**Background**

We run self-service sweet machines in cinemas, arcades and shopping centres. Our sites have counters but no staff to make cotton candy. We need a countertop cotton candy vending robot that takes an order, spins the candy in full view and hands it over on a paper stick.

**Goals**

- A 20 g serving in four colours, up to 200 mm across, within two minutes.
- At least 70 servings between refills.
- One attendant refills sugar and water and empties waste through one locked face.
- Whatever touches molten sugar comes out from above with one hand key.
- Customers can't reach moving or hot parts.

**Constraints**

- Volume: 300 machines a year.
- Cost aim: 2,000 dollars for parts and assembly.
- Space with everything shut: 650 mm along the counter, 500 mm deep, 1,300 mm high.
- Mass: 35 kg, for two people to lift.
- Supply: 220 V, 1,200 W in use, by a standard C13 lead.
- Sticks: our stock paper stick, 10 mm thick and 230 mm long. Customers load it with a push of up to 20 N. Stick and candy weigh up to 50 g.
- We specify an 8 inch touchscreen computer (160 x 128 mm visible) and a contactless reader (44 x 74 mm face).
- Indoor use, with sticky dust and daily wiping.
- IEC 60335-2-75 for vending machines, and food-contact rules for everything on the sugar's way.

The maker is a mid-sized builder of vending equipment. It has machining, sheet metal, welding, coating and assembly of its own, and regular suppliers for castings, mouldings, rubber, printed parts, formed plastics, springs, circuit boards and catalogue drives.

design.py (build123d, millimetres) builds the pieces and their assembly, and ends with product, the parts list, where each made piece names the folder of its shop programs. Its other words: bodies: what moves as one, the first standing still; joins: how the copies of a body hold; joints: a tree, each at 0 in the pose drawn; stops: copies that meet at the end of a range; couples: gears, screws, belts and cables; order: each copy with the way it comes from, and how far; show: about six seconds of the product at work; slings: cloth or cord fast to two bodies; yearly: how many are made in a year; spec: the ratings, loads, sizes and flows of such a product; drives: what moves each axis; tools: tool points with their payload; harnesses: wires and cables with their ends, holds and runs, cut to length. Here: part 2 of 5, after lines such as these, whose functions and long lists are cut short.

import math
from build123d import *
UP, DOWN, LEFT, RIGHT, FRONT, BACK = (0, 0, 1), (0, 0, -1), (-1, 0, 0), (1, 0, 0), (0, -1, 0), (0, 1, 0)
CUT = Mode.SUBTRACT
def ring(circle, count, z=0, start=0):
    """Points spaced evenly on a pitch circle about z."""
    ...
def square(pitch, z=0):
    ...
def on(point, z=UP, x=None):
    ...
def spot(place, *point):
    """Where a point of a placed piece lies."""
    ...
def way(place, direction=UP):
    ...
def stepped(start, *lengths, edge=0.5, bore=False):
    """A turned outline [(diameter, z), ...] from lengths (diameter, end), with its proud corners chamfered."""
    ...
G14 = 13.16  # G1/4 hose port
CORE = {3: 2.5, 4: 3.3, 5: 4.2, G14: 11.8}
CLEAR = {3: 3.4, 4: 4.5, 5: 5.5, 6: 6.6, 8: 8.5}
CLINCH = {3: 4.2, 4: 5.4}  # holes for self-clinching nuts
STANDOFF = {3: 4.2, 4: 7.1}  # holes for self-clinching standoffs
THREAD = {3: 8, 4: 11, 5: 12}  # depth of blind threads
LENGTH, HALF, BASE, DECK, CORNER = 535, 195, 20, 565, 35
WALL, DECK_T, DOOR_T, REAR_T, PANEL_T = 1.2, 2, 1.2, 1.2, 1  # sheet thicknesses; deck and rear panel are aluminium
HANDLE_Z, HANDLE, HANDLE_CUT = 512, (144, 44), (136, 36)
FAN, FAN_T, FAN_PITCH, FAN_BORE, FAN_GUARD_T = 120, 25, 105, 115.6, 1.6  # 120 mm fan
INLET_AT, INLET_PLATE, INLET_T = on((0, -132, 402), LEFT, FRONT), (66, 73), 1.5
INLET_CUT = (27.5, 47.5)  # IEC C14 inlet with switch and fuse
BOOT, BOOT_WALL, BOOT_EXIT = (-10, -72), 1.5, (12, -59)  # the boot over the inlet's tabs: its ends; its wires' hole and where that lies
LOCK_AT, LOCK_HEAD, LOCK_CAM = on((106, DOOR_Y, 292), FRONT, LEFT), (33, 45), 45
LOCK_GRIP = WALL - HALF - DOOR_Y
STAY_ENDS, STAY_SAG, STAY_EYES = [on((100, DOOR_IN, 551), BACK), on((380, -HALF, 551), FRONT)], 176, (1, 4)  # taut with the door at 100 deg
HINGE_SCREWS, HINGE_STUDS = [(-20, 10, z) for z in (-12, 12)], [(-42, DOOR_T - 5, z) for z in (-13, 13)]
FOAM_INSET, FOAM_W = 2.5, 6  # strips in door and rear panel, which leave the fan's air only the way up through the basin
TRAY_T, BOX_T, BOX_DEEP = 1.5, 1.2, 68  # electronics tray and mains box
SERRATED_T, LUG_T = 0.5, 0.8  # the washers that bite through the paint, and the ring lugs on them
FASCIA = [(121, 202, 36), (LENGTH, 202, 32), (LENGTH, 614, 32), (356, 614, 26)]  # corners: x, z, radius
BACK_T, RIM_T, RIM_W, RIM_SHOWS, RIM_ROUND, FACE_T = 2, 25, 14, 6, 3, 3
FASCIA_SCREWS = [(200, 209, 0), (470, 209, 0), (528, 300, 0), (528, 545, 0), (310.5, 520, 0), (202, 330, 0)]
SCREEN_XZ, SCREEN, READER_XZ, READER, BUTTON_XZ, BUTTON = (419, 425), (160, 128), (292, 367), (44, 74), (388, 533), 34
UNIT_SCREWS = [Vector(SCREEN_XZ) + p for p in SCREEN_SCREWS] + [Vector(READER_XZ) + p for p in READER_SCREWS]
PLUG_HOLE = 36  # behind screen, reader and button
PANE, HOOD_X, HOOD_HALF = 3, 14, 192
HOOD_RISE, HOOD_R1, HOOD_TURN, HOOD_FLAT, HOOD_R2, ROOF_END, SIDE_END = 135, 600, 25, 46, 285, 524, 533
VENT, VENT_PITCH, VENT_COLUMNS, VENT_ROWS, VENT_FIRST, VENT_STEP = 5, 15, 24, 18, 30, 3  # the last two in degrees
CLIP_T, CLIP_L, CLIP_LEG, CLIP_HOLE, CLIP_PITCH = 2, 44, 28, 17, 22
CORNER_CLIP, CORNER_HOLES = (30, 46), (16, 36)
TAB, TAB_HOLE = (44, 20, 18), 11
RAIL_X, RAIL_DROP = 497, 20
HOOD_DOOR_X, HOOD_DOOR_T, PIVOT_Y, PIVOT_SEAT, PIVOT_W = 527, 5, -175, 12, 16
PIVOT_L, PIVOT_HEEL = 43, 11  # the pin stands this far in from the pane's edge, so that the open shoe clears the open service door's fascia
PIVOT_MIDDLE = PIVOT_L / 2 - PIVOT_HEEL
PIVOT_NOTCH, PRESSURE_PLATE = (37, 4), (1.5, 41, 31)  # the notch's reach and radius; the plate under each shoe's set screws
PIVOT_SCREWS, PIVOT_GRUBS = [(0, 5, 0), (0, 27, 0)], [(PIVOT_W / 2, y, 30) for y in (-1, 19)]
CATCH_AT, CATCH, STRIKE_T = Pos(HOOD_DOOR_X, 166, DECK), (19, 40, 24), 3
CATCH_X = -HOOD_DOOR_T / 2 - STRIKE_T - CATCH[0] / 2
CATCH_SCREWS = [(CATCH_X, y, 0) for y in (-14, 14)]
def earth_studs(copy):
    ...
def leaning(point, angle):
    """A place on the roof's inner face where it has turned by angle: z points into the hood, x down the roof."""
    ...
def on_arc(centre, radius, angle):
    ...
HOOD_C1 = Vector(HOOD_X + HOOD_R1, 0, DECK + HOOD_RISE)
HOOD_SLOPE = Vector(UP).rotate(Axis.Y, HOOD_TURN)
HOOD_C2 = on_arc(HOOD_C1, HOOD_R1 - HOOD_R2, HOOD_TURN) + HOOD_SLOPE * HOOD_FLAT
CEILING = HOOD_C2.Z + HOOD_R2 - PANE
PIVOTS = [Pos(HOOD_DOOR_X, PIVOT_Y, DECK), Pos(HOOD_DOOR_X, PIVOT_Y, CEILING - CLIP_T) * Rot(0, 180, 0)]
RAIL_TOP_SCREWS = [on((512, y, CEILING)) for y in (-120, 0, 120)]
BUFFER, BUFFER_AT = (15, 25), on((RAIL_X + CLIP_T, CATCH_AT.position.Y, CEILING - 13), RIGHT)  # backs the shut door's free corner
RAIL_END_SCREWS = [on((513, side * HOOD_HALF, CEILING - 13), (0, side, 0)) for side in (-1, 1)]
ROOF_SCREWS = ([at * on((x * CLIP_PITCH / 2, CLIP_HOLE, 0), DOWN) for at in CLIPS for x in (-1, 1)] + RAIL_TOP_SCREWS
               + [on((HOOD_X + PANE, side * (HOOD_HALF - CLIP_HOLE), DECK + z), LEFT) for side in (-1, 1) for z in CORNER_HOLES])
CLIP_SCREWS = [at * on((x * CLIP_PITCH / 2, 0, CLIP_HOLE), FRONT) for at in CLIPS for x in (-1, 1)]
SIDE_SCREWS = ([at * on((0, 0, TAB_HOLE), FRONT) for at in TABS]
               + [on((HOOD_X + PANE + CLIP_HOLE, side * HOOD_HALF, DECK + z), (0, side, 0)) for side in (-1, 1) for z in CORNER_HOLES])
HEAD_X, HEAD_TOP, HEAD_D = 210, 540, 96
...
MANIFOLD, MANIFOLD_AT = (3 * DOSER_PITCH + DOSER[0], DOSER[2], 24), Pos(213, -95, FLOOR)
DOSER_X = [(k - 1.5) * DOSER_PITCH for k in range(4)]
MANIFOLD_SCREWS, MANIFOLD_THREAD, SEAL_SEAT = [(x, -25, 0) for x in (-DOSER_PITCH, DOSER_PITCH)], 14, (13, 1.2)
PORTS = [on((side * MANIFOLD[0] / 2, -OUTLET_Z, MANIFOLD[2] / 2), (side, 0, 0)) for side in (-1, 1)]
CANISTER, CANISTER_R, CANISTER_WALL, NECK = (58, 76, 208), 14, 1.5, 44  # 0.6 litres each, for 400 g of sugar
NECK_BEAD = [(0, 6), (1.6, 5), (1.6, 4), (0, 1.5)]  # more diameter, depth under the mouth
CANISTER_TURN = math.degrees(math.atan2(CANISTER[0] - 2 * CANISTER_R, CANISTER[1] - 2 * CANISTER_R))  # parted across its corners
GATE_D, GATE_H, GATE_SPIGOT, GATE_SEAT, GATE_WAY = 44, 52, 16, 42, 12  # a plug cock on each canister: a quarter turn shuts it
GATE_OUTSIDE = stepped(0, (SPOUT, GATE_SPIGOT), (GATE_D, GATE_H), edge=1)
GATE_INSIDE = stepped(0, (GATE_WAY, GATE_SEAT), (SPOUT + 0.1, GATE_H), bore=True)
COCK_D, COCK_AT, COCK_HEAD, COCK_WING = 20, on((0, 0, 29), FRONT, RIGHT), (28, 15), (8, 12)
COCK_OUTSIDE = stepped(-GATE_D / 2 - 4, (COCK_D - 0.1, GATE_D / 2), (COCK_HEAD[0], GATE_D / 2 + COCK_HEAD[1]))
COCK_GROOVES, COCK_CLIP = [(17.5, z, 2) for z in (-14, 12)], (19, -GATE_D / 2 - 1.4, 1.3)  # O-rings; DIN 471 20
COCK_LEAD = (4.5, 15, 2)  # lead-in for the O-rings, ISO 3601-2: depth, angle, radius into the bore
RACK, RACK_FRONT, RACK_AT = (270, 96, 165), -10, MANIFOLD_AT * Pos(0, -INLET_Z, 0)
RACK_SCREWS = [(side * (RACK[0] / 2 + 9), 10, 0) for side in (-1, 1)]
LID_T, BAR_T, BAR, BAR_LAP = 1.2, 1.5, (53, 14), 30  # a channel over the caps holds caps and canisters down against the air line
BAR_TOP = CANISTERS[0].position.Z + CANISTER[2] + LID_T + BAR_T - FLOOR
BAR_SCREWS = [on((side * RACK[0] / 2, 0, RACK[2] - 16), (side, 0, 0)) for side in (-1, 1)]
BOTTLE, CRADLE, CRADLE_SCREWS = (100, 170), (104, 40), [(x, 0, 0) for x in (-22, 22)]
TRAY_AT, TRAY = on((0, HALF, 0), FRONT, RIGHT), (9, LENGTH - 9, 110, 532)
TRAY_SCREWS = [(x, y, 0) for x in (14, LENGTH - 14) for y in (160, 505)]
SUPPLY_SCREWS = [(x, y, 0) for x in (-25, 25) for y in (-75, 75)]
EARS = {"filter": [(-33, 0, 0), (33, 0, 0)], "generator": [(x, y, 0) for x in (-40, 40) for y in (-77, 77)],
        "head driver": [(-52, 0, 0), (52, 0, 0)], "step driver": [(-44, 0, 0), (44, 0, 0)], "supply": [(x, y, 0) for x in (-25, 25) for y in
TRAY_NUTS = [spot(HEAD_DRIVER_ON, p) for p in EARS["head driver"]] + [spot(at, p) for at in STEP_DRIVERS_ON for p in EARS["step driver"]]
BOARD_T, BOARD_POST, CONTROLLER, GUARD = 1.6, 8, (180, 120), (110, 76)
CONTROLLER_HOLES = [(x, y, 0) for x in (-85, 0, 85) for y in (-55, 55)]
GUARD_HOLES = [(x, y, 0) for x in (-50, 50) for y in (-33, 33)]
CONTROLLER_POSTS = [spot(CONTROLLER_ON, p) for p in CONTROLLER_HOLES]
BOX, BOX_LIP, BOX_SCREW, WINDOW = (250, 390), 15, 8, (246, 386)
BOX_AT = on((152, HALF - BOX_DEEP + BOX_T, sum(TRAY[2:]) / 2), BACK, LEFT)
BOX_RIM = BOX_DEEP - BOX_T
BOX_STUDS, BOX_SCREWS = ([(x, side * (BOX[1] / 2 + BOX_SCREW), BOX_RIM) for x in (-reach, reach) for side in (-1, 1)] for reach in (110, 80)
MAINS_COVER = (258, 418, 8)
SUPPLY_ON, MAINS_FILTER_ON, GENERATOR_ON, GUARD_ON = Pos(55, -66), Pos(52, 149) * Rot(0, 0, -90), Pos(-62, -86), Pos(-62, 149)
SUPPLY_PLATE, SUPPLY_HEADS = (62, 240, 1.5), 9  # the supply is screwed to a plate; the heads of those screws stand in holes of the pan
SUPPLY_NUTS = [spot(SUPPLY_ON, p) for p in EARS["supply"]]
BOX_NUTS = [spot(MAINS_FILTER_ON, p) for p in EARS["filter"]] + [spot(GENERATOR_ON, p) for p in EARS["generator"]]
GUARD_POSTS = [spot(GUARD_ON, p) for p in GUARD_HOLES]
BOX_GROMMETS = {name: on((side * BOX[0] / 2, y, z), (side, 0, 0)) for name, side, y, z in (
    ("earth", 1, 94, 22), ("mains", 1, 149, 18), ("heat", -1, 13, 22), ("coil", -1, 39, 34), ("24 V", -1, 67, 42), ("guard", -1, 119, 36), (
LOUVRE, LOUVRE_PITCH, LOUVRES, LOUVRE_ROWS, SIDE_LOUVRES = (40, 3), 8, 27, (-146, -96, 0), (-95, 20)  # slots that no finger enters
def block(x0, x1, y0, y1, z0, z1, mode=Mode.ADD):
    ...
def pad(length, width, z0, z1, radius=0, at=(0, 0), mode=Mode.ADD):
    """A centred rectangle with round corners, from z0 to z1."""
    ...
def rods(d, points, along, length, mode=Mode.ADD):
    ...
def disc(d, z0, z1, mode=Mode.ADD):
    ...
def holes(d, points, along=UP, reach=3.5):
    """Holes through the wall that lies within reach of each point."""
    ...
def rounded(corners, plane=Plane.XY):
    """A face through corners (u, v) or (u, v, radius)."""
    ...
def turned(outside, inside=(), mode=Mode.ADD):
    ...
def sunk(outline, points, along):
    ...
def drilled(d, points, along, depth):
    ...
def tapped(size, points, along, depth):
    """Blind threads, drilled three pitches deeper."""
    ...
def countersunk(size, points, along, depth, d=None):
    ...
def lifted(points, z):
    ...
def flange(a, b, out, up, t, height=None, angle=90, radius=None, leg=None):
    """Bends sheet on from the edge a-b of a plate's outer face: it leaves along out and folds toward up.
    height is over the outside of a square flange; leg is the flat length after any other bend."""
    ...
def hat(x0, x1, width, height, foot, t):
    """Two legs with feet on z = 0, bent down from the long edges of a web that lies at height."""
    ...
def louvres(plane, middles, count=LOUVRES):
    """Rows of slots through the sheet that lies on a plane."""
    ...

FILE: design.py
def make_electronics_tray():
    (x0, x1, y0, y1), t, box = TRAY, TRAY_T, TRAY_AT.inverse() * BOX_AT
    with BuildPart() as tray:
        block(x0, x1, y0, y1, -t, 0)
        flange((x0, y0, 0), (x1, y0, 0), FRONT, DOWN, t, 11)
        flange((x0, y1, 0), (x1, y1, 0), BACK, DOWN, t, 11)
        pad(*WINDOW, -t, 0, 3, (box.position.X, box.position.Y), CUT)
        holes(CLEAR[4], TRAY_SCREWS)
        holes(CLEAR[4] + 0.5, [spot(box, p) for p in BOX_SCREWS])
        holes(4, [spot(box, p) for p in BOX_STUDS])
        holes(CLINCH[4], TRAY_NUTS)
        holes(STANDOFF[3], CONTROLLER_POSTS)
    return tray.part


def make_mains_box():
    t = BOX_T
    x, y = (size / 2 - 2 * t for size in BOX)
    with BuildPart() as box:
        block(-x, x, -y, y, -t, 0)
        for side in (-1, 1):
            flange((side * x, 0.5 - y, -t), (side * x, y - 0.5, -t), (side, 0, 0), UP, t, BOX_DEEP - 0.3)
            flange((0.5 - x, side * y, -t), (x - 0.5, side * y, -t), (0, side, 0), UP, t, BOX_DEEP - 2 * t)
            flange((0.5 - x, side * (y + t), BOX_RIM - 2 * t), (x - 0.5, side * (y + t), BOX_RIM - 2 * t), UP, (0, side, 0), t, BOX_LIP + t)
            louvres(Plane.YZ.offset(side * BOX[0] / 2), [(SIDE_LOUVRES[0], BOX_RIM / 2)], SIDE_LOUVRES[1])
        louvres(Plane.XZ.offset(BOX[1] / 2), [(0, BOX_RIM / 2)])
        holes(16, [at.position for at in BOX_GROMMETS.values()], RIGHT)
        holes(CLEAR[4] + 0.5, BOX_STUDS)
        holes(CLINCH[4], BOX_NUTS + SUPPLY_NUTS + BOX_SCREWS)
        holes(SUPPLY_HEADS, [spot(SUPPLY_ON, p) for p in SUPPLY_SCREWS])
        holes(STANDOFF[3], GUARD_POSTS)
        holes(4, [spot(BOX_AT.inverse(), p) for p in earth_studs("Mains box-1")])
    return box.part


def make_supply_plate():
    with BuildPart() as plate:
        pad(*SUPPLY_PLATE[:2], -SUPPLY_PLATE[2], 0, 4)
        holes(CLEAR[4], SUPPLY_SCREWS + EARS["supply"])
    return plate.part


def make_mains_cover():
    (wide, tall, rim), t = MAINS_COVER, PANEL_T
    x, y = wide / 2 - 2 * t, tall / 2
    with BuildPart() as cover:
        block(-x, x, -y, y, 0, t)
        for side in (-1, 1):
            flange((side * x, -y, 0), (side * x, y, 0), (side, 0, 0), UP, t, rim)
        louvres(Plane.XY, [(0, row) for row in LOUVRE_ROWS])
        holes(CLEAR[4] + 0.5, lifted(BOX_SCREWS, -BOX_RIM))
    return cover.part


# Fascia
def fascia_outline(inset=0, z=0):
    with BuildSketch(Plane.XY.offset(z)) as outline:
        add(rounded(FASCIA))
        if inset:
            offset(amount=-inset)
    return outline.sketch


def make_fascia_back():
    with BuildPart() as back:
        extrude(fascia_outline(), BACK_T)
        holes(CLEAR[4], FASCIA_SCREWS + UNIT_SCREWS)
        holes(PLUG_HOLE, [SCREEN_XZ, READER_XZ, BUTTON_XZ])
    return back.part


def make_fascia_rim():
    with BuildPart() as rim:
        extrude(fascia_outline(), RIM_T)
        fillet(rim.edges().group_by(Axis.Z)[-1], RIM_ROUND)
        extrude(fascia_outline(RIM_W), RIM_T, mode=CUT)
        extrude(fascia_outline(RIM_SHOWS, RIM_T - FACE_T), FACE_T, mode=CUT)
        tapped(4, FASCIA_SCREWS, UP, THREAD[4])
    return rim.part


def make_fascia_face():
    with BuildPart() as face:
        extrude(fascia_outline(RIM_SHOWS + 0.3), FACE_T)
        pad(*SCREEN, 0, FACE_T, 1, SCREEN_XZ, CUT)
        pad(*READER, 0, FACE_T, 2, READER_XZ, CUT)
        holes(30.3, [BUTTON_XZ])  # 30 mm push button
    return face.part


# Hood
def make_hood_roof():
    half, knee = HOOD_HALF - 0.5, on_arc(HOOD_C2, HOOD_R2, HOOD_TURN)
    rows = [VENT_FIRST + k * VENT_STEP for k in range(VENT_ROWS)]
    with BuildPart() as roof:
        block(HOOD_X, HOOD_X + PANE, -half, half, DECK + 0.5, HOOD_C1.Z)
        flange((HOOD_X, -half, HOOD_C1.Z), (HOOD_X, half, HOOD_C1.Z), UP, RIGHT, PANE, angle=HOOD_TURN, radius=HOOD_R1 - PANE, leg=HOOD_FLAT)
        flange(knee - Vector(0, half), knee + Vector(0, half), HOOD_SLOPE, HOOD_SLOPE.rotate(Axis.Y, 90), PANE,
               angle=90 - HOOD_TURN, radius=HOOD_R2 - PANE, leg=ROOF_END - HOOD_C2.X)
        with Locations(ROOF_SCREWS):
            Cylinder(CLEAR[5] / 2, 3 * PANE, mode=CUT)
        with Locations([leaning(on_arc(HOOD_C2, HOOD_R2 - PANE, angle), angle) for angle in rows]):
            with GridLocations(0, VENT_PITCH, 1, VENT_COLUMNS):
                Cylinder(VENT / 2, 3 * PANE, mode=CUT)
    return roof.part


def make_hood_side():
    flat = lambda p: (p.X, p.Z)
    with BuildPart() as side:
        with BuildSketch(Plane.XZ):
            with BuildLine():
                low = ThreePointArc([flat(on_arc(HOOD_C1, HOOD_R1 - PANE, a)) for a in (0, HOOD_TURN / 2, HOOD_TURN)])
                high = ThreePointArc([flat(on_arc(HOOD_C2, HOOD_R2 - PANE, a)) for a in (HOOD_TURN, 60, 90)])
                Line(low @ 1, high @ 0)
                Polyline(high @ 1, (SIDE_END, CEILING), (SIDE_END, DECK + 0.5), (HOOD_X + PANE, DECK + 0.5), low @ 0)
            make_face()
            with Locations([flat(at.position) for at in CLIP_SCREWS + SIDE_SCREWS + RAIL_END_SCREWS if at.position.Y < 0]):
                Circle(CLEAR[5] / 2, mode=CUT)
        extrude(amount=PANE)
    return side.part


def make_hood_door():
    (reach, radius), low, high = PIVOT_NOTCH, DECK, CEILING - CLIP_T
    heel, notch, free = PIVOT_Y - PIVOT_HEEL, PIVOT_Y + reach, HOOD_HALF - 2
    corners = [(heel, low + PIVOT_SEAT), (notch, low + PIVOT_SEAT, radius), (notch, low + 3), (free, low + 3, 3),
               (free, high - 3, 3), (notch, high - 3), (notch, high - PIVOT_SEAT, radius), (heel, high - PIVOT_SEAT)]
    with BuildPart() as door:
        extrude(rounded(corners, Plane.YZ.offset(-HOOD_DOOR_T / 2)), HOOD_DOOR_T)
    return door.part


def make_hood_clip():
    with BuildPart() as clip:
        block(-CLIP_L / 2, CLIP_L / 2, 2 * CLIP_T, CLIP_LEG, 0, CLIP_T)
        flange((-CLIP_L / 2, 2 * CLIP_T, 0), (CLIP_L / 2, 2 * CLIP_T, 0), FRONT, UP, CLIP_T, CLIP_LEG)
        fillet(clip.edges().filter_by(Axis.Z).group_by(Axis.Y)[-1] + clip.edges().filter_by(Axis.Y).group_by(Axis.Z)[-1], 4)
        holes(CLINCH[4], [(x * CLIP_PITCH / 2, CLIP_HOLE, 0) for x in (-1, 1)])
        holes(CLINCH[4], [(x * CLIP_PITCH / 2, 0, CLIP_HOLE) for x in (-1, 1)], BACK)
    return clip.part


def make_corner_clip():
    (wide, high), root = CORNER_CLIP, 2 * CLIP_T
    with BuildPart() as clip:
        block(root, wide, root, wide, 0, CLIP_T)
        fillet(clip.edges().filter_by(Axis.Z).sort_by_distance((wide, wide, 0))[0], 6)
        flange((root + 2, root, 0), (wide, root, 0), FRONT, UP, CLIP_T, high)
        flange((root, root + 2, 0), (root, wide, 0), LEFT, UP, CLIP_T, high)
        fillet([e for e in clip.edges().group_by(Axis.Z)[-1] if e.length < root], 4)
        holes(CLEAR[4], [(CLIP_HOLE, CLIP_HOLE, 0)])
        holes(CLINCH[4], [(CLIP_HOLE, 0, z) for z in CORNER_HOLES], BACK)
        holes(CLINCH[4], [(0, CLIP_HOLE, z) for z in CORNER_HOLES], RIGHT)
    return clip.part


def make_deck_tab():
    half = TAB[0] / 2
    with BuildPart() as tab:
        block(-half, half, 2 * CLIP_T, TAB[1], 0, CLIP_T)
        flange((-half, 2 * CLIP_T, 0), (half, 2 * CLIP_T, 0), FRONT, UP, CLIP_T, TAB[2])
        fillet(tab.edges().filter_by(Axis.Z).group_by(Axis.Y)[-1] + tab.edges().filter_by(Axis.Y).group_by(Axis.Z)[-1], 4)
        holes(CLEAR[4], [(0, TAB_HOLE + 2, 0)])
        holes(CLINCH[4], [(0, 0, TAB_HOLE)], BACK)
    return tab.part


def make_hood_rail():
    half, x0 = HOOD_HALF - 2 * CLIP_T, RAIL_X + 2 * CLIP_T
    with BuildPart() as rail:
        block(x0, LENGTH, -half, half, CEILING - CLIP_T, CEILING)
        flange((x0, 2 - half, CEILING), (x0, half - 2, CEILING), LEFT, DOWN, CLIP_T, RAIL_DROP)
        for side in (-1, 1):
            flange((x0, side * half, CEILING), (ROOF_END, side * half, CEILING), (0, side, 0), DOWN, CLIP_T, RAIL_DROP)
        holes(CLINCH[4], [at.position for at in RAIL_TOP_SCREWS])
        holes(CLINCH[4], [at.position for at in RAIL_END_SCREWS], BACK)
        holes(CLEAR[3], [spot(PIVOTS[1], p) for p in PIVOT_SCREWS])
        holes(CLEAR[4], [BUFFER_AT.position], RIGHT)
    return rail.part


# Basin and head
def make_basin():
    t, r, slant = SPUN_T, SPUN_R, SPUN_T * math.tan(math.pi / 8)
    with BuildPart() as basin:
        turned([(BASIN_HOLE, -t), (WELL + 2 * t, -t, r + t), (WELL + 2 * t, WELL_TOP - slant, r - t), (BASIN + 2 * t, WELL_STEP - slant, r + t),
                (BASIN + 2 * t, BASIN_DEEP - t, r - t), (BASIN_FLANGE, BASIN_DEEP - t)],
               [(BASIN_HOLE, 0), (WELL, 0, r), (WELL, WELL_TOP, r), (BASIN, WELL_STEP, r), (BASIN, BASIN_DEEP, r), (BASIN_FLANGE, BASIN_DEEP)])
        holes(CLEAR[5], lifted(RING_SCREWS, BASIN_DEEP))
        holes(BASIN_TUBE, [DRAIN_AT])
        holes(BASIN_TUBE, [SIGHT_AT], RIGHT)
        holes(NOZZLE_TUBE[0], [NOZZLE_ON.position])
        holes(FLOOD_HOLE, [FLOOD_ON.position])
    return basin.part


def sawn_tube(d, wall, length):
    with BuildPart() as tube:
        disc(d, 0, length)
        disc(d - 2 * wall, 0, length, CUT)
    return tube.part


def make_drain_spigot():
    return sawn_tube(BASIN_TUBE, DRAIN_WALL, DRAIN_L)


def make_sight_tube():
    return sawn_tube(BASIN_TUBE, SIGHT_WALL, SIGHT_L)


def make_gutter_hoop():
    thick, high = GUTTER
    with BuildPart() as hoop:
        disc(BASIN_HOLE + 2 * thick, 0, high)
        disc(BASIN_HOLE, 0, high, CUT)
    return hoop.part


def make_basin_ring():
    with BuildPart() as trim:
        turned([(RING_D, 0), (RING_D, RING_T, RING_ROUND)], [(BASIN, 0), (BASIN, RING_T, RING_ROUND)])
        countersunk(4, lifted(RING_SCREWS, RING_T), DOWN, RING_T)
    return trim.part


def make_head_cup():
    with BuildPart() as cup:
        turned(CUP_OUTSIDE, CUP_INSIDE)
        groove(2 * LIMIT_R - LIMIT_GROOVE[0], 0, LIMIT_GROOVE[1], 2 * LIMIT_R + LIMIT_GROOVE[0])
        holes(CLEAR[4], CUP_SCREWS, reach=CUP_FLOOR)
        tapped(3, TARGET_SCREWS, UP, THREAD[3])
        with BuildSketch(Plane.XY.offset(CUP_H)):  # the melt leaves by these slots
            with PolarLocations((HEAD_D + CUP_MOUTH) / 4, OUTLETS):
                Rectangle((HEAD_D - CUP_MOUTH) / 2 + 2, OUTLET_W)
        extrude(amount=-OUTLET_DEEP, mode=CUT)
    return cup.part

def make_head_cover():
    """Three channels lead the sugar out of its hub; the posts between them are bored to the spindle's spigot, and take the head's screws."""
    with BuildPart() as cover:
        turned(COVER_OUTSIDE)
        turned(COVER_INSIDE, mode=CUT)
        with BuildSketch(Plane.XY.offset(-HUB_L)):
            with PolarLocations(HUB_D / 4, len(COVER_VENTS), start_angle=360 / len(RECESSES)):
                Rectangle(HUB_D / 2 + 2, CHANNEL[0])
        extrude(amount=CHANNEL[1], mode=CUT)
        rods(RECESS, lifted(RECESSES, COVER_T), DOWN, RECESS_DEEP, CUT)
        holes(CLEAR[4], CUP_SCREWS, reach=HUB_L)
        holes(COVER_VENT, COVER_VENTS)
    return cover.part


def make_bladed_target(bored=True):
    """The ferritic ring that the coil heats, screwed to the cup on a film of food-grade heat paste; its slanted blades lift the floss."""
    with BuildPart() as target:
        disc(HEAD_D, 0, TARGET_T)
        with BuildSketch():
            with PolarLocations(BLADE_R[1] / 2, BLADES):
                Rectangle(BLADE_R[1], 12)
        extrude(amount=TARGET_T)
        for at in PolarLocations(0, BLADES).locations:
            flange(spot(at, BLADE_R[0], 6, TARGET_T), spot(at, BLADE_R[1], 6, TARGET_T), way(at, BACK), DOWN, TARGET_T, angle=BLADE_SLANT, leg=BLADE_L)
        turned([(CUP_LIP[0], 0), (CUP_LIP[0], TARGET_T - 0.3), (CUP_LIP[0] + 0.6, TARGET_T)] if bored else [(CUP_LIP[0] - 1, z) for z in (0, TARGET_T)], mode=CUT)
        holes(CLEAR[3], TARGET_SCREWS)
    return target.part


def make_thermal_spacer():
    with BuildPart() as spacer:
        turned(BREAK_OUTSIDE, BREAK_INSIDE)
        holes(CLEAR[4], CUP_SCREWS, reach=BREAK_T)
    return spacer.part


def groove(root, start, width, crest):
    small, large = sorted((root, crest))
    turned([(large, start), (large, start + width)], [(small, start), (small, start + width)], CUT)


def make_spindle():
    with BuildPart() as spindle:
        turned(SPINDLE_OUTSIDE, SPINDLE_INSIDE)
        holes(4, CUP_SCREWS, reach=SPINDLE_FLANGE)
        groove(*CLIP_GROOVE, 20)
        block(-8, 8, SPINDLE_FLAT, 10, -SPINDLE_L, SPINDLE_FLAT_L - SPINDLE_L, CUT)
    return spindle.part


def make_bearing_sleeve():
    with BuildPart() as sleeve:
        turned(SLEEVE_OUTSIDE, SLEEVE_INSIDE)
    return sleeve.part


def make_spindle_housing():
    with BuildPart() as seat:
        turned(SEAT_OUTSIDE, SEAT_INSIDE)
        tapped(4, SEAT_SCREWS, UP, THREAD[4])
        tapped(3, lifted(FORMER_SCREWS, SEAT_H), DOWN, FORMER_THREAD)
    return seat.part


def make_bearing_cap():
    with BuildPart() as cap:
        disc(SEAT_D - 0.5, 0, CAP_T)
        disc(CAP_BORE, 0, CAP_T, CUT)
        block(-CAP_SLOT / 2, CAP_SLOT / 2, 0, SEAT_D, 0, CAP_T, CUT)
        holes(CLEAR[3], FORMER_SCREWS)
    return cap.part


def make_coil_former():
    with BuildPart() as former:
        turned(FORMER_OUTSIDE, FORMER_INSIDE)
        groove(*FORMER_GROOVE, FORMER_D + 1)
        holes(CLEAR[3], FORMER_SCREWS, reach=FORMER_FLOOR)
        holes(LEAD_HOLE, [*COIL_LEADS, PROBE_AT, LIMIT_ON.position], reach=FORMER_FLOOR)
    return former.part


def make_coil_cover():
    with BuildPart() as hat_cover:
        turned(HAT_OUTSIDE, HAT_INSIDE)
    return hat_cover.part


def make_carrier():
    x0, x1 = MOUNT_X
    with BuildPart() as carrier:
        with BuildSketch() as plan:
            with Locations(((x0 + x1) / 2, 0)):
                Rectangle(x1 - x0, 2 * CARRIER_HALF)
            with Locations((x0, 0), (x1, 0)):
                Rectangle(28, 2 * BEAM_Y + 26)
            with Locations((DRAIN_AT[0] + 15, 0)):
                Rectangle(56, 26)
            fillet(plan.vertices(), 6)
            with Locations((CENTRES, 0)):  # slots, to tension the belt
                SlotCenterToCenter(4, 38.6, mode=CUT)
                with Locations(HEAD_MOTOR_SCREWS):
                    SlotCenterToCenter(4, CLEAR[4], mode=CUT)
        extrude(amount=-CARRIER_T)
        for d, points in ((SEAT_PILOT, [(0, 0, 0)]), (FUNNEL_HOLE, [DRAIN_AT]), (4, [*STIRRUP_SCREWS, CARRIER_EARTH]), (CLEAR[4], MOUNTS + SEAT_SCREWS)):
            holes(d, points, reach=CARRIER_T)
    return carrier.part


def make_feed_bracket():
    """Carries the feed gland's mounts, and boxes the belt in."""
    (long, wide, high), t = STIRRUP, STIRRUP_T
    x0, x1, half = (CENTRES - long) / 2, (CENTRES + long) / 2, wide / 2 - 2 * t
    with BuildPart() as bracket:
        block(x0, x1, -half, half, high - t, high)
        hat(x0 + 1, x1 - 1, wide, high, CARRIER_HALF - wide / 2, t)
        for x, out in ((x0, LEFT), (x1, RIGHT)):
            flange((x, -half, high), (x, half, high), out, DOWN, t, high - 1)
        holes(CLEAR[5], STIRRUP_SCREWS)  # wide, so that it settles where the tube stands
        holes(JACKET + 4, [(0, 0, high)])
        holes(CLEAR[4], lifted(FEED_MOUNTS, high))
    return bracket.part


def make_feed_gland():
    x, _, z = RINSE_PORT
    with BuildPart() as gland:
        turned(FEED_GLAND_OUTSIDE)
        tapped(G14, [(0, 0, -FEED_GLAND_L)], UP, PORT_DEEP)
        holes(TUBE + 0.1, [(0, 0, 0)], reach=FEED_GLAND_L)
        drilled(JACKET_BORE, [(0, 0, 0)], DOWN, -WATER_FLOOR)
        turned(JACKET_SEAT, mode=CUT)
        holes(CLEAR[4], FEED_MOUNTS, reach=FEED_FLANGE[1])
        block(x, FEED_BODY, -FEED_BODY, FEED_BODY, z - RINSE_FLAT / 2, z + RINSE_FLAT / 2, CUT)
        rods(5, [RINSE_PORT], LEFT, x, CUT)
    return gland.part


def make_feed_tube():
    return sawn_tube(TUBE, TUBE_WALL, FEED_L)


def make_rinse_jacket():
    """Its ground and chromed outside is the journal of the spindle's bushes and seal."""
    with BuildPart() as jacket:
        turned(JACKET_OUTSIDE)
        disc(JACKET_BORE, 0, JACKET_L, CUT)
    return jacket.part


def make_mist_nozzle():
    (d, wall), (rise, radius, angle, tip) = NOZZLE_TUBE, NOZZLE
    with BuildPart() as nozzle:
        with BuildLine(Plane.YZ):
            Line((0, 0), (0, rise))
            bend = CenterArc((radius, rise), radius, 180, -angle)
            PolarLine(bend @ 1, tip, 90 - angle)
        with BuildSketch():
            Circle(d / 2)
            Circle(d / 2 - wall, mode=CUT)
        sweep()
    return nozzle.part


# Arm
def make_trunnion_bracket():
    thick = TRUNNION[1]
    with BuildPart() as bracket:
        extrude(rounded(TRUNNION_OUTLINE), thick)
        turned(stepped(0, (TRUNNION_BORE, TRUNNION_SEAT), bore=True)[:2] + [(TRUNNION_BORE, TRUNNION_SEAT)], mode=CUT)
        disc(NEMA_PILOT + 0.1, 0, thick, CUT)
        holes(CLEAR[3], NEMA17, reach=thick)
        rods(NEMA17_HEADS[0], NEMA17, UP, NEMA17_HEADS[1], CUT)
        tapped(5, TRUNNION_FEET, BACK, THREAD[5])
        holes(STOP_PIN[0], [STOP_HOLE], reach=thick)
    return bracket.part


def stub(outline):
    turned(outline, stepped(outline[0][1], (STUB_BORE, outline[-1][1]), bore=True))
    holes(CLEAR[3], STUB_SCREWS)


def make_drive_stub():
    with BuildPart() as shaft:
        stub(DRIVE_STUB)
        rods(5, [(0, 0, STUB_GRUB)], BACK, 10, CUT)
    return shaft.part


def make_idle_stub():
    with BuildPart() as shaft:
        stub(IDLE_STUB)
        for side in (-1, 1):
            block(-JOURNAL, JOURNAL, side * STUB_FLATS / 2, side * JOURNAL, IDLE_L - DISC_T, IDLE_L, CUT)
    return shaft.part


def index_blank():
    with BuildPart() as blank:
        with BuildSketch():
            Circle(DISC_HUB / 2)
            with PolarLocations(FINGER[0] / 2, 1, start_angle=FINGER_TURN):
                RectangleRounded(*FINGER, 2)
        extrude(amount=DISC_T)
        with BuildSketch():
            Circle(B6902[0] / 2 + 0.1)
            Rectangle(DISC_HUB, STUB_FLATS + 0.1, mode=Mode.INTERSECT)
        extrude(amount=DISC_T, mode=CUT)
    return blank.part


def make_index_disc():
    """Keyed on the stub's flats; its finger is both the home flag and the arm's upper stop."""
    with BuildPart() as index:
        add(index_blank())
        rods(3, [(0, 0, DISC_T / 2)], BACK, DISC_HUB / 2, CUT)
    return index.part


def cheek_blank():
    with BuildPart() as blank:
        extrude(rounded([(-18, -19, 15), (72, -19, 10), (101, -14, 4), (101, 0, 4), (72, 19, 10), (-18, 19, 15)]), CHEEK_T)
    return blank.part


def dowel_slot():
    with BuildSketch() as slot:
        with Locations(CHEEK_DOWELS[1]):
            SlotOverall(*DOWEL_SLOT, rotation=90)
    return slot.sketch


def make_arm_cheek():
    with BuildPart() as cheek:
        add(cheek_blank())
        holes(STUB_PILOT, [(0, 0, 0)])
        holes(3, STUB_SCREWS + COVER_SCREWS)
        holes(CLEAR[3], CHEEK_SCREWS)
        holes(DOWEL[0] + DOWEL_PLAY, CHEEK_DOWELS[:1])
        extrude(dowel_slot(), CHEEK_T, mode=CUT)
    return cheek.part


def make_motor_plate():
    (drill, deep), reamed = DOWEL_DRILL, DOWEL[1] - CHEEK_T
    with BuildPart() as plate:
        pad(*PLATE[:2], 0, PLATE[2], 1)
        turned([(NEMA_PILOT + 0.1, 0)] + stepped(0, (NEMA_PILOT + 0.1, PLATE[2]), bore=True)[2:], mode=CUT)
        holes(CLEAR[3], NEMA14, reach=PLATE[2])
        for side in (-1, 1):
            tapped(3, [(side * CHEEK_Y, y, PLATE[2] / 2) for y in PLATE_SCREWS], (-side, 0, 0), PLATE_THREAD)
            dowels = [(side * CHEEK_Y, y, PLATE[2] / 2) for y in PLATE_DOWELS]
            drilled(drill, dowels, (-side, 0, 0), deep)
            rods(DOWEL[0], dowels, (-side, 0, 0), reamed, CUT)
    return plate.part


def make_twirl_nose():
    with BuildPart() as nose:
        turned(NOSE_OUTSIDE, NOSE_INSIDE)
        holes(CLEAR[3], NEMA14, reach=NOSE_FLANGE)
        rods(KEY_HOLE, [(0, 0, SOCKET_GRUB)], BACK, 15, CUT)  # the key's way to the set screw
    return nose.part


def make_stick_socket():
    with BuildPart() as socket:
        turned(SOCKET_OUTSIDE)
        drilled(SOCKET_BORE, [(0, 0, SOCKET_END)], DOWN, SOCKET_DEEP)
        turned([(SOCKET_MOUTH - 4, SOCKET_END - 2 * math.sqrt(3)), (SOCKET_MOUTH, SOCKET_END)], mode=CUT)
        disc(SOCKET_SHAFT, 0, SOCKET_END, CUT)
        for size in GRIP_GROOVES:
            groove(*size, STICK)
        rods(3, [(0, 0, SOCKET_GRUB)], BACK, 8, CUT)
    return socket.part


def arm_outline(inset, y):
    crown = Vector(ARM_OUTLINE[-1][:2])
    touch = (crown.normalized() * ARM_HEEL).rotate(Axis.Z, math.degrees(math.acos(ARM_HEEL / crown.length)))
    with BuildSketch(Plane.XZ.offset(-y)) as outline:
        with BuildLine():
            Polyline((0, -ARM_HEEL), *[c[:2] for c in ARM_OUTLINE], touch)
            ThreePointArc(touch, (-ARM_HEEL, 0), (0, -ARM_HEEL))
        make_face()
        for x, z, radius in ARM_OUTLINE:
            fillet(outline.vertices().sort_by_distance((x, z, 0))[0], radius)
        if inset:
            offset(amount=-inset)
    return outline.sketch


def arm_form(side, inset=0, reach=ARM_HALF, radius=2):
    """Half of the arm's body as a solid, from the seam out."""
    with BuildPart() as form:
        extrude(arm_outline(inset, side * SEAM), reach - SEAM, dir=(0, side, 0), taper=DRAFT)
        fillet(form.edges().group_by(Axis.Y)[-1 if side > 0 else 0], radius)
    return form.part


def arm_cover(side, as_moulded=False):
    out, inner = (0, side, 0), CHEEK_Y + CHEEK_T
    with BuildPart() as cover:
        add(arm_form(side))
        add(arm_form(side, SKIN, inner, 1), mode=CUT)
        rods(STUB_FLANGE + 1, [(0, 0, 0)], out, ARM_HALF, CUT)
        rods(CLEAR[3], [(x, 0, z) for x, z in COVER_SCREWS], out, ARM_HALF, CUT)
        rods(7, [(x, 0, z) for x, z in CHEEK_SCREWS], out, inner + 1.8, CUT)
        rods(16.5, [(TWIRL_X + NOSE_END, 0, 0)], RIGHT, 20, CUT)
        holes(5.5, [SENSOR_ON.position], way(SENSOR_ON))
        if not as_moulded:
            holes(CLEAR[3], [spot(SENSOR_ON, p) for p in SENSOR_SCREWS], way(SENSOR_ON))
    return cover.part


def make_near_arm_cover():
    return arm_cover(1)


def make_far_arm_cover():
    return arm_cover(-1)


def housing_form(side, inset=0):
    """The housing as a solid, less inset all round but underneath."""
    (x0, x1), (y0, y1), (front, rear), top = HOUSING_X, sorted(side * y for y in HOUSING_Y), HOUSING_R, HOUSING_H - inset
    with BuildPart() as form:
        with BuildSketch():
            with Locations(((x0 + x1) / 2, (y0 + y1) / 2)):
                Rectangle(x1 - x0 - 2 * inset, y1 - y0 - 2 * inset)
        extrude(amount=top, taper=DRAFT)
        for k, radius in ((0, front), (-1, rear)):
            fillet(form.edges().filter_by(Axis.Y).group_by(Axis.Z)[-1].sort_by(Axis.X)[k], radius - inset)
        fillet([e for e in form.edges().filter_by(Axis.Y, reverse=True) if e.center().Z > 1], 3.5 - inset)
    return form.part


def housing(side, as_moulded=False):
    lean = HOUSING_H * LEAN
    with BuildPart() as cover:
        add(housing_form(side))
        add(housing_form(side, SKIN), mode=CUT)
        slot = [(-10 - lean, 0), (10 + lean, 0), (10, AXIS_H + 10.5, 9.5), (-10, AXIS_H + 10.5, 9.5)]  # it drops over the stub
        extrude(rounded(slot, Plane.XZ.offset(-side * HOUSING_Y[0])), 2 * SKIN, both=True, mode=CUT)
        if not as_moulded:
            holes(CLEAR[4], [(HOUSING_X[1], side * HOUSING_SCREW, TAB_HOLE)], RIGHT)
    return cover.part


def make_near_housing():
    return housing(-1)


def make_far_housing():
    return housing(1)


# Sugar and water
def make_doser_body():
    with BuildPart() as body:
        pad(*DOSER[:2], 0, DOSER[2], at=(0, DOSER[1] / 2 - DOSER_AXIS))
        turned([(AUGER_BORE + 1, 0), (AUGER_BORE, 0.5), (AUGER_BORE, BORE_DEEP)], mode=CUT)
        disc(AUGER_BORE - BORE_STOCK, 0, BORE_DEEP + BORE_RUNOUT, CUT)
        sunk([(SPOUT_SEAT + 1, 0), (SPOUT_SEAT, 0.5), (SPOUT_SEAT, SPOUT_DEEP), (INLET_D, SPOUT_DEEP), (INLET_D, DOSER_TOP)], [(0, DOSER_TOP, INLET_Z)], FRONT)
        rods(SPOUT_GROOVE[0], [(0, DOSER_TOP - SPOUT_GROOVE[1], INLET_Z)], FRONT, SPOUT_GROOVE[2], CUT)
        rods(OUTLET_D, [(0, 0, OUTLET_Z)], FRONT, DOSER_AXIS, CUT)
        rods(CLEAR[4], DOSER_SCREWS, FRONT, DOSER[1], CUT)
        tapped(4, DOSER_PLATE_SCREWS, UP, THREAD[4])
    return body.part


def make_doser_plate():
    with BuildPart() as plate:
        pad(DOSER[0], 50, -DOSER_PLATE_T, 0, 4, at=(0, DOSER_TOP - 26))
        holes(GEAR_BOSS + 0.3, [(0, 0, 0)])
        holes(CLEAR[4], DOSER_PLATE_SCREWS)
        countersunk(3, GEAR_SCREWS, DOWN, DOSER_PLATE_T)
    return plate.part


def make_pilot_ring():
    with BuildPart() as pilot:
        turned(PILOT_OUTSIDE, PILOT_INSIDE)
    return pilot.part


def make_auger():
    start, root, crest = AUGER_START, AUGER_ROOT / 2, AUGER_BORE / 2 + 1
    section = rounded([(root, start), (crest, start), (crest, start + AUGER_GROOVE), (root, start + AUGER_GROOVE)], Plane.XZ)
    one_turn = Solid.sweep(section.face(), Edge.make_helix(AUGER_LEAD, AUGER_LEAD, root, (0, 0, start)), is_frenet=True)
    with BuildPart() as auger:
        turned(AUGER_OUTSIDE)
        groove(AUGER_ROOT - 0.2, AUGER_RELIEF[0], AUGER_RELIEF[1] - AUGER_RELIEF[0], AUGER_BORE)
        for k in range(math.ceil((AUGER_OUTSIDE[-1][1] - start) / AUGER_LEAD)):
            add(Pos(0, 0, k * AUGER_LEAD) * one_turn, mode=CUT)
        for z in FLIGHT_ENDS:
            block(FLIGHT_FLAT, crest, -crest, crest, z - FLIGHT_CUT / 2, z + FLIGHT_CUT / 2, CUT)
        groove(*AUGER_SEAL, AUGER_BORE)
        drilled(AUGER_SHAFT[0], [(0, 0, AUGER_OUTSIDE[0][1])], UP, AUGER_SHAFT[1])
        rods(4, [(0, 0, AUGER_GRUB)], BACK, 9, CUT)
    return auger.part


def make_manifold():
    long, wide, high = MANIFOLD
    drops = [(x, -OUTLET_Z, high) for x in DOSER_X]
    with BuildPart() as manifold:
        pad(long, wide, 0, high, at=(0, -wide / 2))
        rods(CORE[G14], [PORTS[0].position], RIGHT, long, CUT)
        for port in PORTS:
            rods(G14, [port.position], -way(port), PORT_DEEP, CUT)
        rods(OUTLET_D, drops, DOWN, high / 2, CUT)
        rods(SEAL_SEAT[0], drops, DOWN, SEAL_SEAT[1], CUT)
        tapped(4, [(x + dx, -z, high) for x in DOSER_X for dx, _, z in DOSER_SCREWS], DOWN, MANIFOLD_THREAD)
        holes(CLEAR[4], MANIFOLD_SCREWS, reach=high)
    return manifold.part


def canister_form(inset=0, top=CANISTER[2]):
    """The canister as a solid, less inset all round: spout, hopper, body, shoulder and neck."""
    d, slant = 2 * inset, 0.41 * inset
    with BuildPart() as form:
        with BuildSketch():
            RectangleRounded(CANISTER[0] - d, CANISTER[1] - d, CANISTER_R - inset, rotation=CANISTER_TURN)
        extrude(amount=top)
        turned([(SPOUT - d, inset, 3 - inset), (SPOUT - d, 18 + slant, 3 + inset), (100 - d, 53 + slant),
                (100 - d, 166 - slant), (NECK - d, 194 - slant, 3 + inset),
                *[(NECK + rise - d, CANISTER[2] - drop) for rise, drop in NECK_BEAD], (NECK - d, top)], mode=Mode.INTERSECT)
    return form.part


def make_canister():
    with BuildPart() as canister:
        add(canister_form())
        add(canister_form(CANISTER_WALL), mode=CUT)
        holes(INLET_D + 1, [(0, 0, 0)])
    return canister.part


def make_gate_body():
    """The plug goes in by the mouth that has the lead-in."""
    deep, angle, blend = COCK_LEAD
    mouth = COCK_D + 2 * deep * math.tan(math.radians(angle))
    with BuildPart() as gate:
        turned(GATE_OUTSIDE, GATE_INSIDE)
        sunk([(mouth, 0), (COCK_D, deep, blend), (COCK_D, GATE_D + 1)], [spot(COCK_AT, 0, 0, GATE_D / 2)], BACK)
    return gate.part


def make_gate_plug():
    """Its wing lies along its way: upright is open."""
    (thick, tall), top = COCK_WING, COCK_OUTSIDE[-1][1]
    with BuildPart() as cock:
        turned(COCK_OUTSIDE)
        for size in (*COCK_GROOVES, COCK_CLIP):
            groove(*size, COCK_D)
        holes(GATE_WAY, [(0, 0, 0)], BACK, COCK_D)
        for side in (-1, 1):
            block(side * thick / 2, side * COCK_D, -COCK_D, COCK_D, top - tall, top, CUT)
    return cock.part


def make_canister_rack():
    """Backs the canisters and is open toward the door; it lies along y."""
    (long, wide, high), t, (across, deep, _) = RACK, PANEL_T, CANISTER
    with BuildPart() as rack:
        block(RACK_FRONT, wide / 2, 2 * t - long / 2, long / 2 - 2 * t, high - t, high)
        hat(RACK_FRONT, wide / 2, long, high, 17, t)
        for y in DOSER_X:
            pad(deep + 1.5, across + 1.5, high - t, high, CANISTER_R, (0, y), CUT)
        pad(deep + 1.5 - 2 * CANISTER_R, 3 * DOSER_PITCH + across + 1.5, high - t, high, mode=CUT)
        holes(CLEAR[4] + 0.5, [(y, x, 0) for x, y, _ in RACK_SCREWS])
        holes(CLINCH[4], [(0, at.position.X, at.position.Z) for at in BAR_SCREWS], BACK)
    return rack.part


def make_canister_bar():
    """It lies along y; its slotted legs lift off the slackened thumb screws."""
    (wide, deep), t, screw = BAR, BAR_T, BAR_SCREWS[0].position.Z
    x, y = wide / 2 - 2 * t, RACK[0] / 2 - t
    with BuildPart() as bar:
        block(-x, x, -y, y, BAR_TOP - t, BAR_TOP)
        for side in (-1, 1):
            flange((side * x, 4 - y, BAR_TOP), (side * x, y - 4, BAR_TOP), (side, 0, 0), DOWN, t, deep)
            flange((-x, side * y, BAR_TOP), (x, side * y, BAR_TOP), (0, side, 0), DOWN, t, BAR_TOP - RACK[2] + BAR_LAP)
        with BuildSketch(Plane.XZ):
            with Locations((0, screw + 3 - BAR_LAP / 2)):
                SlotCenterToCenter(BAR_LAP, CLEAR[4], rotation=90)
        extrude(amount=RACK[0], both=True, mode=CUT)
    return bar.part


def make_bottle_cradle():
    half = CRADLE[0] / 2 - 2 * PANEL_T
    with BuildPart() as cradle:
        pad(2 * half, 2 * half, 0, PANEL_T, 12)
        for at in PolarLocations(half, 4).locations:
            flange(spot(at, 0, -25, 0), spot(at, 0, 25, 0), way(at, RIGHT), UP, PANEL_T, CRADLE[1])
        fillet([e for e in cradle.edges().group_by(Axis.Z)[-1] if e.length < 2 * PANEL_T], 5)
        holes(CLEAR[4], CRADLE_SCREWS)
    return cradle.part


# Boards, bare
def make_controller_board():
    with BuildPart() as board:
        pad(*CONTROLLER, 0, BOARD_T)
        holes(3.2, CONTROLLER_HOLES)
    return board.part


def make_coil_guard_board():
    with BuildPart() as board:
        pad(*GUARD, 0, BOARD_T)
        holes(3.2, GUARD_HOLES)
    return board.part


# Standard parts, to their standards' sizes
def hexagon(flats, z0, z1, mode=Mode.ADD):
    with BuildSketch(Plane.XY.offset(z0)) as outline:
        RegularPolygon(flats / 2, 6, major_radius=False)
    extrude(outline.sketch, z1 - z0, mode=mode)


def make_screw(standard, d, length):
    tip = [(0.76 * d, -length), (d, 0.12 * d - length)]
    cap, key = 1.5 * d + 1, {3: 2, 4: 2.5, 5: 3}[d]
    head, key = {"ISO4762": ([(d, 0), (cap, 0), (cap, 0.9 * d), (0.9 * cap, d)], max(d - 1, 2.5)),
                 "ISO7380": ([(d, 0), (1.9 * d, 0), (1.9 * d, 0.15 * d), (d, 0.55 * d)], key),
                 "ISO10642": ([(d, -0.62 * d), (2.24 * d, 0)], key),
                 "ISO4026": ([(d, 0)], d / 2)}[standard]
    with BuildPart() as screw:
        turned(tip + head)
        hexagon(key, head[-1][1] - 0.42 * d, head[-1][1], CUT)
    return screw.part


def make_nut(d, flats, high):
    with BuildPart() as nut:
        hexagon(flats, 0, high)
        disc(d, 0, high, CUT)
    return nut.part


def make_locknut():
    with BuildPart() as nut:
        hexagon(7, 0, 3.2)
        turned([(6.6, 3.2), (5.6, 5)])
        disc(4, 0, 5, CUT)
    return nut.part


def make_clinch_nut(d, body, high):
    with BuildPart() as nut:
        turned([(CLINCH[d], -0.9), (CLINCH[d], 0), (body, 0), (body, high)], [(d, -0.9), (d, high)])
    return nut.part


def make_round(bore, d, high):
    """Standoffs, studs, washers, magnets and the like."""
    with BuildPart() as part:
        disc(d, 0, high)
        if bore:
            disc(bore, 0, high, CUT)
    return part.part

def make_lock_washer():
    with BuildPart() as washer:
        add(make_round(4.3, 8, SERRATED_T))
        holes(1.3, ring(7.5, 11))
    return washer.part


def make_thumb_screw():
    with BuildPart() as screw:
        turned(stepped(-8, (4, 0), (8, 6), (16, 9.5), edge=0.4))
    return screw.part


def make_pin(d, length):
    with BuildPart() as pin:
        turned(stepped(0, (d + 0.01, length), edge=d / 10))
    return pin.part


def make_bearing_ring(size, outer):
    bore, d, wide, parting = size
    track = [(parting + rise + 0.1 * outer, z * wide) for rise, z in ((0, 0), (0, 0.25), (2, 0.4), (2, 0.6), (0, 0.75), (0, 1))]
    with BuildPart() as race:
        turned(*((stepped(0, (d, wide), edge=0.3), track) if outer else (track, stepped(0, (bore, wide), edge=0.3, bore=True))))
    return race.part


def make_lip_seal(bore, d, wide):
    with BuildPart() as seal:
        turned([(d, 0), (d, wide)], [(d - 2.5, 0), (d - 2.5, wide - 1.2), (bore, wide - 2.5), (bore, wide - 1.5), (bore + 2, wide)])
    return seal.part


def make_o_ring(bore, cord):
    with BuildPart() as seal:
        Torus((bore + cord) / 2, cord / 2)
    return seal.part


def make_circlip(root, thick):
    r = root / 2
    with BuildPart() as clip:
        disc(root + 4.6, 0, thick)
        block(r - 1.1, r + 3.9, -4.5, 4.5, 0, thick)
        disc(root, 0, thick, CUT)
        block(0, r + 3.9, -0.6, 0.6, 0, thick, CUT)
        holes(1.7, [(r + 1.9, -2.5), (r + 1.9, 2.5)])
    return clip.part


def make_grommet(hole, bore, panel_t):
    rim = hole + 5
    with BuildPart() as grommet:
        turned([(hole - 1, -panel_t - 3), (hole + 1.8, -panel_t), (hole, -panel_t), (hole, 0), (rim, 0), (rim, 2, 1)], [(bore, -panel_t - 3, 1), (bore, 2, 1)])
    return grommet.part


def make_foot():
    with BuildPart() as foot:
        turned([(32, -BASE, 1.5), (32, 0), (8, 0), (8, 19.2), (6.4, 20)])
    return foot.part


def make_arm_bumper():
    with BuildPart() as bumper:
        turned([(8.4, -3), (10, 0)])
    return bumper.part


def make_rubber_mount():
    with BuildPart() as mount:
        turned(stepped(-MOUNT_STUD, (4, 0), (MOUNT_D, MOUNT_H), (4, MOUNT_H + MOUNT_STUD)))
    return mount.part


def make_door_buffer():
    with BuildPart() as buffer:
        turned(stepped(-MOUNT_STUD, (4, 0), BUFFER))
    return buffer.part


def make_foam_strip(thick, stop=LENGTH):
    """Runs round inside the rim of door or rear panel, as far along the cabinet as stop."""
    with BuildPart() as strip:
        for inset, mode in ((FOAM_INSET, Mode.ADD), (FOAM_INSET + FOAM_W, CUT)):
            corners = [(inset, BASE + inset), (LENGTH - inset, BASE + inset, CORNER - inset), (LENGTH - inset, DECK - inset), (inset, DECK - inset)]
            extrude(rounded(corners, Plane.XZ), thick, mode=mode)
        block(stop, LENGTH + 1, -thick, 0, BASE, DECK, CUT)
    return strip.part


def make_hose_fitting():
    with BuildPart() as fitting:
        turned([(G14, -8), (G14, 0), (14, 0), (14, 15), (11, 15), (11, 16.5), (14, 16.5), (14, 18)])
        hexagon(17, 0, 5)
        turned([(6, -8), (6, 0), (8, 0), (8, 18)], mode=CUT)
    return fitting.part


def make_tie_mount():
    with BuildPart() as mount:
        pad(12.5, 12.5, 0, 1.2, 1.5)
        pad(6, 6, 1.2, TIE_H)
        pad(3, 6, 1.2, 2.4, mode=CUT)
    return mount.part


PULLEY_R = PULLEY_TEETH * BELT_PITCH / (2 * math.pi) - 0.38  # over the teeth, HTD 3M


def make_pulley(bore):
    with BuildPart() as pulley:
        turned([(28, 0), (28, 7.5), (42, 7.5), (42, 8.7), (2 * PULLEY_R, 8.7), (2 * PULLEY_R, 19), (42, 19), (42, 20.2)], [(bore, 0), (bore, 20.2)])
        rods(2, ring(2 * PULLEY_R - 0.6, PULLEY_TEETH, 8.7), UP, 10.3, CUT)
        rods(4, [(0, 0, 3.75)], BACK, 15, CUT)
    return pulley.part


def make_belt():
    turn = ring(2 * PULLEY_R - 0.5, PULLEY_TEETH, start=90)
    teeth = [*turn[:PULLEY_TEETH // 2 + 1], *(Vector(CENTRES, 0) - p for p in turn[:PULLEY_TEETH // 2 + 1])]
    teeth += [(x, side * turn[0].Y) for x in range(BELT_PITCH, round(CENTRES), BELT_PITCH) for side in (-1, 1)]
    with BuildPart() as belt:
        with BuildSketch():
            with Locations((CENTRES / 2, 0)):
                SlotCenterToCenter(CENTRES, 2 * PULLEY_R + 2.4)
                SlotCenterToCenter(CENTRES, 2 * PULLEY_R, mode=CUT)
            with Locations(teeth):
                Circle(0.85)
        extrude(amount=9)
    return belt.part


# Motors: the mounting face lies on z = 0, the shaft points to +z with its flat to +y
def motor_stack(side, z0, z1):
    with BuildSketch(Plane.XY.offset(z0)) as outline:
        Rectangle(side, side)
        chamfer(outline.vertices(), side / 9)
    extrude(outline.sketch, z1 - z0)


def make_motor_shaft(d, length, flat):
    with BuildPart() as shaft:
        turned(stepped(-7, (d, length), edge=0.3))
        block(-d, d, d / 2 - 0.5, d, length - flat, length, CUT)
    return shaft.part


def make_stepper(side, length, screws, shaft, gearbox=0):
    with BuildPart() as motor:
        if gearbox:
            motor_stack(side, -8, 0)
            disc(side - 1, -gearbox, 0)
        motor_stack(side, -gearbox - 8, -gearbox)
        motor_stack(side - 0.6, -gearbox - length, -gearbox)
        motor_stack(side, -gearbox - length, 9 - gearbox - length)
        block(-4, 4, -side / 2 - 2, 0, 3 - gearbox - length, 7 - gearbox - length)
        disc(NEMA_PILOT, 0, 2)
        disc(shaft + 0.1, -7.1, 2, CUT)
        rods(3, screws, DOWN, 4.5, CUT)
    return motor.part


def make_head_motor():
    with BuildPart() as motor:
        pad(57, 57, -7, 0, 5)
        turned([(57, -75, 3), (57, -62), (56, -62), (56, -18), (57, -18), (57, -7)])
        block(-14, 14, -31, 0, -72, -64)
        disc(38.1, 0, 1.6)
        disc(8.1, -7.1, 2, CUT)
        rods(4, HEAD_MOTOR_SCREWS, DOWN, 7, CUT)
    return motor.part


def make_gear_motor():
    with BuildPart() as motor:
        with Locations((0, -GEAR_OFFSET)):
            turned([(10, -57.3), (10, -54.8), (34.5, -54.8, 2), (34.5, -24), (37, -24), (37, 0)])
        for x in (-11, 11):
            pad(0.5, 2.8, -60.8, -54, at=(x, -GEAR_OFFSET))
        disc(GEAR_BOSS, 0, 6)
        disc(6.1, -7.1, 6, CUT)
        rods(3, GEAR_SCREWS, DOWN, 3.5, CUT)
    return motor.part


def make_fan_housing():
    with BuildPart() as frame:
        pad(FAN, FAN, 0, 4, 6)
        pad(FAN, FAN, FAN_T - 4, FAN_T, 6)
        disc(FAN - 0.4, 0, FAN_T)
        rods(8, square(FAN_PITCH), UP, FAN_T)
        disc(FAN_BORE, 0, FAN_T, CUT)
        disc(42, 0, 3.4)
        disc(8, 0, 18)
        pad(FAN - 1, 4.4, 0, 3.4)
        pad(4.4, FAN - 1, 0, 3.4)
        rods(4.3, square(FAN_PITCH), UP, FAN_T, CUT)
    return frame.part


def make_fan_guard():
    with BuildPart() as guard:
        with BuildSketch():
            for radius in range(57, 8, -7):
                Circle(radius + 0.8)
                Circle(radius - 0.8, mode=CUT)
            for turn in (45, 135):
                Rectangle(FAN_PITCH * math.sqrt(2), 3, rotation=turn)
            with Locations(square(FAN_PITCH)):
                Circle(4.5)
                Circle(CLEAR[4] / 2, mode=CUT)
        extrude(amount=FAN_GUARD_T)
    return guard.part


def make_fan_rotor():
    with BuildPart() as blade:
        for radius, lean, chord in ((18, 55, 20), (53, 30, 34)):
            with BuildSketch(Plane(on((radius, 0, 14), RIGHT, Vector(BACK).rotate(Axis.X, lean)))):
                Rectangle(chord, 1.4)
        loft()
    with BuildPart() as rotor:
        turned([(42, 3.8), (42, FAN_T - 0.5, 2)])
        with PolarLocations(0, 7):
            add(blade.part)
        disc(8.1, 0, 18.1, CUT)
    return rotor.part


# Bought units
def make_handle():
    long, wide = (size - 0.4 for size in HANDLE_CUT)
    with BuildPart() as handle:
        pad(*HANDLE, 0, 2, 2)
        pad(long, wide, -22, 0, 2)
        for side in (-1, 1):
            barb = [(side * wide / 2, -WALL - 0.05), (side * (wide / 2 + 0.8), -WALL - 0.05), (side * wide / 2, -7)]
            extrude(rounded(barb, Plane.YZ), 15, both=True)
        pad(long - 3, wide - 3, -20.5, 2, 2, mode=CUT)
    return handle.part


def make_inlet():
    wide, tall = (size - 0.4 for size in INLET_CUT)
    with BuildPart() as inlet:
        pad(31, 51.5, 0, 3, 2)
        pad(wide, tall, -24, 0, 2)
        extrude(rounded([(-12.3, 5), (12.3, 5), (12.3, 17), (7.3, 22), (-7.3, 22), (-12.3, 17)], Plane.XY.offset(3)), -16.5, mode=CUT)
        for at in ((-7, 11.5), (7, 11.5), (0, 15.5)):
            pad(2, 4, -14, 1.5, at=at)
        pad(23, 6, 2, 3, mode=CUT)  # fuse drawer
        extrude(rounded([(-9, 3), (9, 3), (9, 4), (0, 5), (-9, 8)], Plane.XZ.offset(14)), 6.3, both=True)  # rocker
        for side in (-1, 1):
            barb = [(side * wide / 2, -INLET_T - 0.05), (side * (wide / 2 + 0.7), -INLET_T - 0.05), (side * wide / 2, -8)]
            extrude(rounded(barb, Plane.XZ.offset(-11)), 4, both=True)
        for x in (-9, 0, 9):
            pad(0.8, 4.8, -32, -24, at=(x, 14 if x else -14))
    return inlet.part


def make_inlet_boot():
    (wide, tall), (mouth, back) = (size - 0.44 for size in INLET_CUT), BOOT
    with BuildPart() as boot:
        pad(wide + 2 * BOOT_WALL, tall + 2 * BOOT_WALL, back, mouth, 2 + BOOT_WALL)
        pad(wide, tall, back + BOOT_WALL, mouth, 2, mode=CUT)
        holes(BOOT_EXIT[0], [(0, -tall / 2, BOOT_EXIT[1])], BACK)
    return boot.part


def make_lock_barrel():
    with BuildPart() as barrel:
        disc(19, 0.2 - LOCK_GRIP, 0)
        pad(19, 16, -LOCK_GRIP, 0, mode=Mode.INTERSECT)
        for inset, z in ((0, 0), (3, 6)):
            with BuildSketch(Plane.XY.offset(z)):
                Ellipse(LOCK_HEAD[0] / 2 - inset, LOCK_HEAD[1] / 2 - inset)
        loft()
        turned([(13.1, -LOCK_GRIP), (13.1, 3), (19.2, 3), (19.2, 6)], mode=CUT)
    return barrel.part


def make_lock_plug():
    with BuildPart() as plug:
        turned([(13, -LOCK_GRIP), (13, 3), (19, 3), (19, 8, 1.5)])
        pad(7, 7, -LOCK_GRIP - 1.8, 0)
        pad(2.3, 7.8, -6, 8, mode=CUT)
        disc(4, -LOCK_GRIP - 2, 7 - LOCK_GRIP, CUT)
    return plug.part


def make_hinge_frame_leaf():
    with BuildPart() as leaf:
        disc(7, -10, 10)
        disc(4, -22, 22)
        block(-28, 0, -1.5, 1.5, -10, 10)
        block(-28, -12, -1.5, 10, -19, 19)
        rods(4, HINGE_SCREWS, FRONT, 9, CUT)
    return leaf.part


def make_hinge_door_leaf():
    with BuildPart() as leaf:
        disc(7, -22, 22)
        block(-50, 0, DOOR_T - 5, DOOR_T - 3, -22, 22)
        block(-5, 5, -5, 5, -10.1, 10.05, CUT)
        disc(4.06, -22, 22, CUT)
        holes(CLEAR[4], HINGE_STUDS, BACK)
    return leaf.part


def make_door_stay():
    start, end = (spot(at, 0, 0, 1.6) - Vector(0, 0, 9) for at in STAY_ENDS)
    with BuildPart() as stay:
        with BuildLine():
            cord = Bezier(start, (start + end) / 2 - Vector(0, 0, 2 * STAY_SAG), end)
        with BuildSketch(Plane(origin=start, z_dir=cord % 0)):
            Circle(1.5)
        sweep()
        for at, thick, bore in zip(STAY_ENDS, STAY_EYES, (CLEAR[4], 4)):
            with BuildSketch(Plane(origin=at.position, x_dir=DOWN, z_dir=way(at))):
                with Locations((5, 0)):
                    SlotCenterToCenter(10, 10)
                Circle(bore / 2, mode=CUT)
            extrude(amount=thick)
    return stay.part


def make_pivot_plate():
    with BuildPart() as plate:
        pad(PIVOT_W, PIVOT_L, 0, 5, 2, (0, PIVOT_MIDDLE))
        disc(5, 5, PIVOT_SEAT - 1.5)
        rods(3, PIVOT_SCREWS, UP, 5, CUT)
    return plate.part


def make_pivot_shoe():
    with BuildPart() as shoe:
        pad(PIVOT_W, PIVOT_L, 5.05, 44, 2, (0, PIVOT_MIDDLE))
        block(-HOOD_DOOR_T / 2, HOOD_DOOR_T / 2 + PRESSURE_PLATE[0] + 0.2, -PIVOT_L, PIVOT_L, PIVOT_SEAT, 44, CUT)
        disc(5.06, 5, PIVOT_SEAT - 1, CUT)
        rods(4, PIVOT_GRUBS, LEFT, 5, CUT)
    return shoe.part


def make_catch():
    with BuildPart() as catch:
        pad(*CATCH[:2], 0, CATCH[2], 2, (CATCH_X, 0))
        rods(3, CATCH_SCREWS, UP, THREAD[3], CUT)
        pad(12.7, 6.1, 0, 5.2, at=(CATCH_X, 0), mode=CUT)  # JST XH 4
    return catch.part


def make_strike():
    with BuildPart() as strike:
        block(-HOOD_DOOR_T / 2 - STRIKE_T, HOOD_DOOR_T / 2 + 1.5, -20, 20, 1.5, 26)
        block(0, 16, -20, 20, 24.5, 26)  # finger pull
        pad(HOOD_DOOR_T - 0.04, 40, 3, 26, mode=CUT)
    return strike.part


def make_reed_contact():
    with BuildPart() as reed:
        disc(8, -16, 7)
        hexagon(13, 0, 3)
    return reed.part


def make_fascia_unit(window, rim, screws):
    """Touchscreen or reader: a case behind the fascia's face, with its glass flush in the window."""
    with BuildPart() as unit:
        pad(window[0] + 2 * rim, window[1] + 2 * rim, 0, RIM_T - FACE_T - 0.3, 3)
        pad(window[0] - 0.6, window[1] - 0.6, 0, RIM_T, 2)
        rods(4, screws, UP, 7, CUT)
        pad(12.7, 6.1, 0, 5.2, mode=CUT)  # JST XH 4
    return unit.part


def make_button():
    with BuildPart() as button:
        turned([(20, -26), (20, -16), (30, -16), (30, 0), (BUTTON, 0), (BUTTON, 1), (BUTTON - 3, 2.5)])
        groove(24, 1.5, 1, 25)
    return button.part
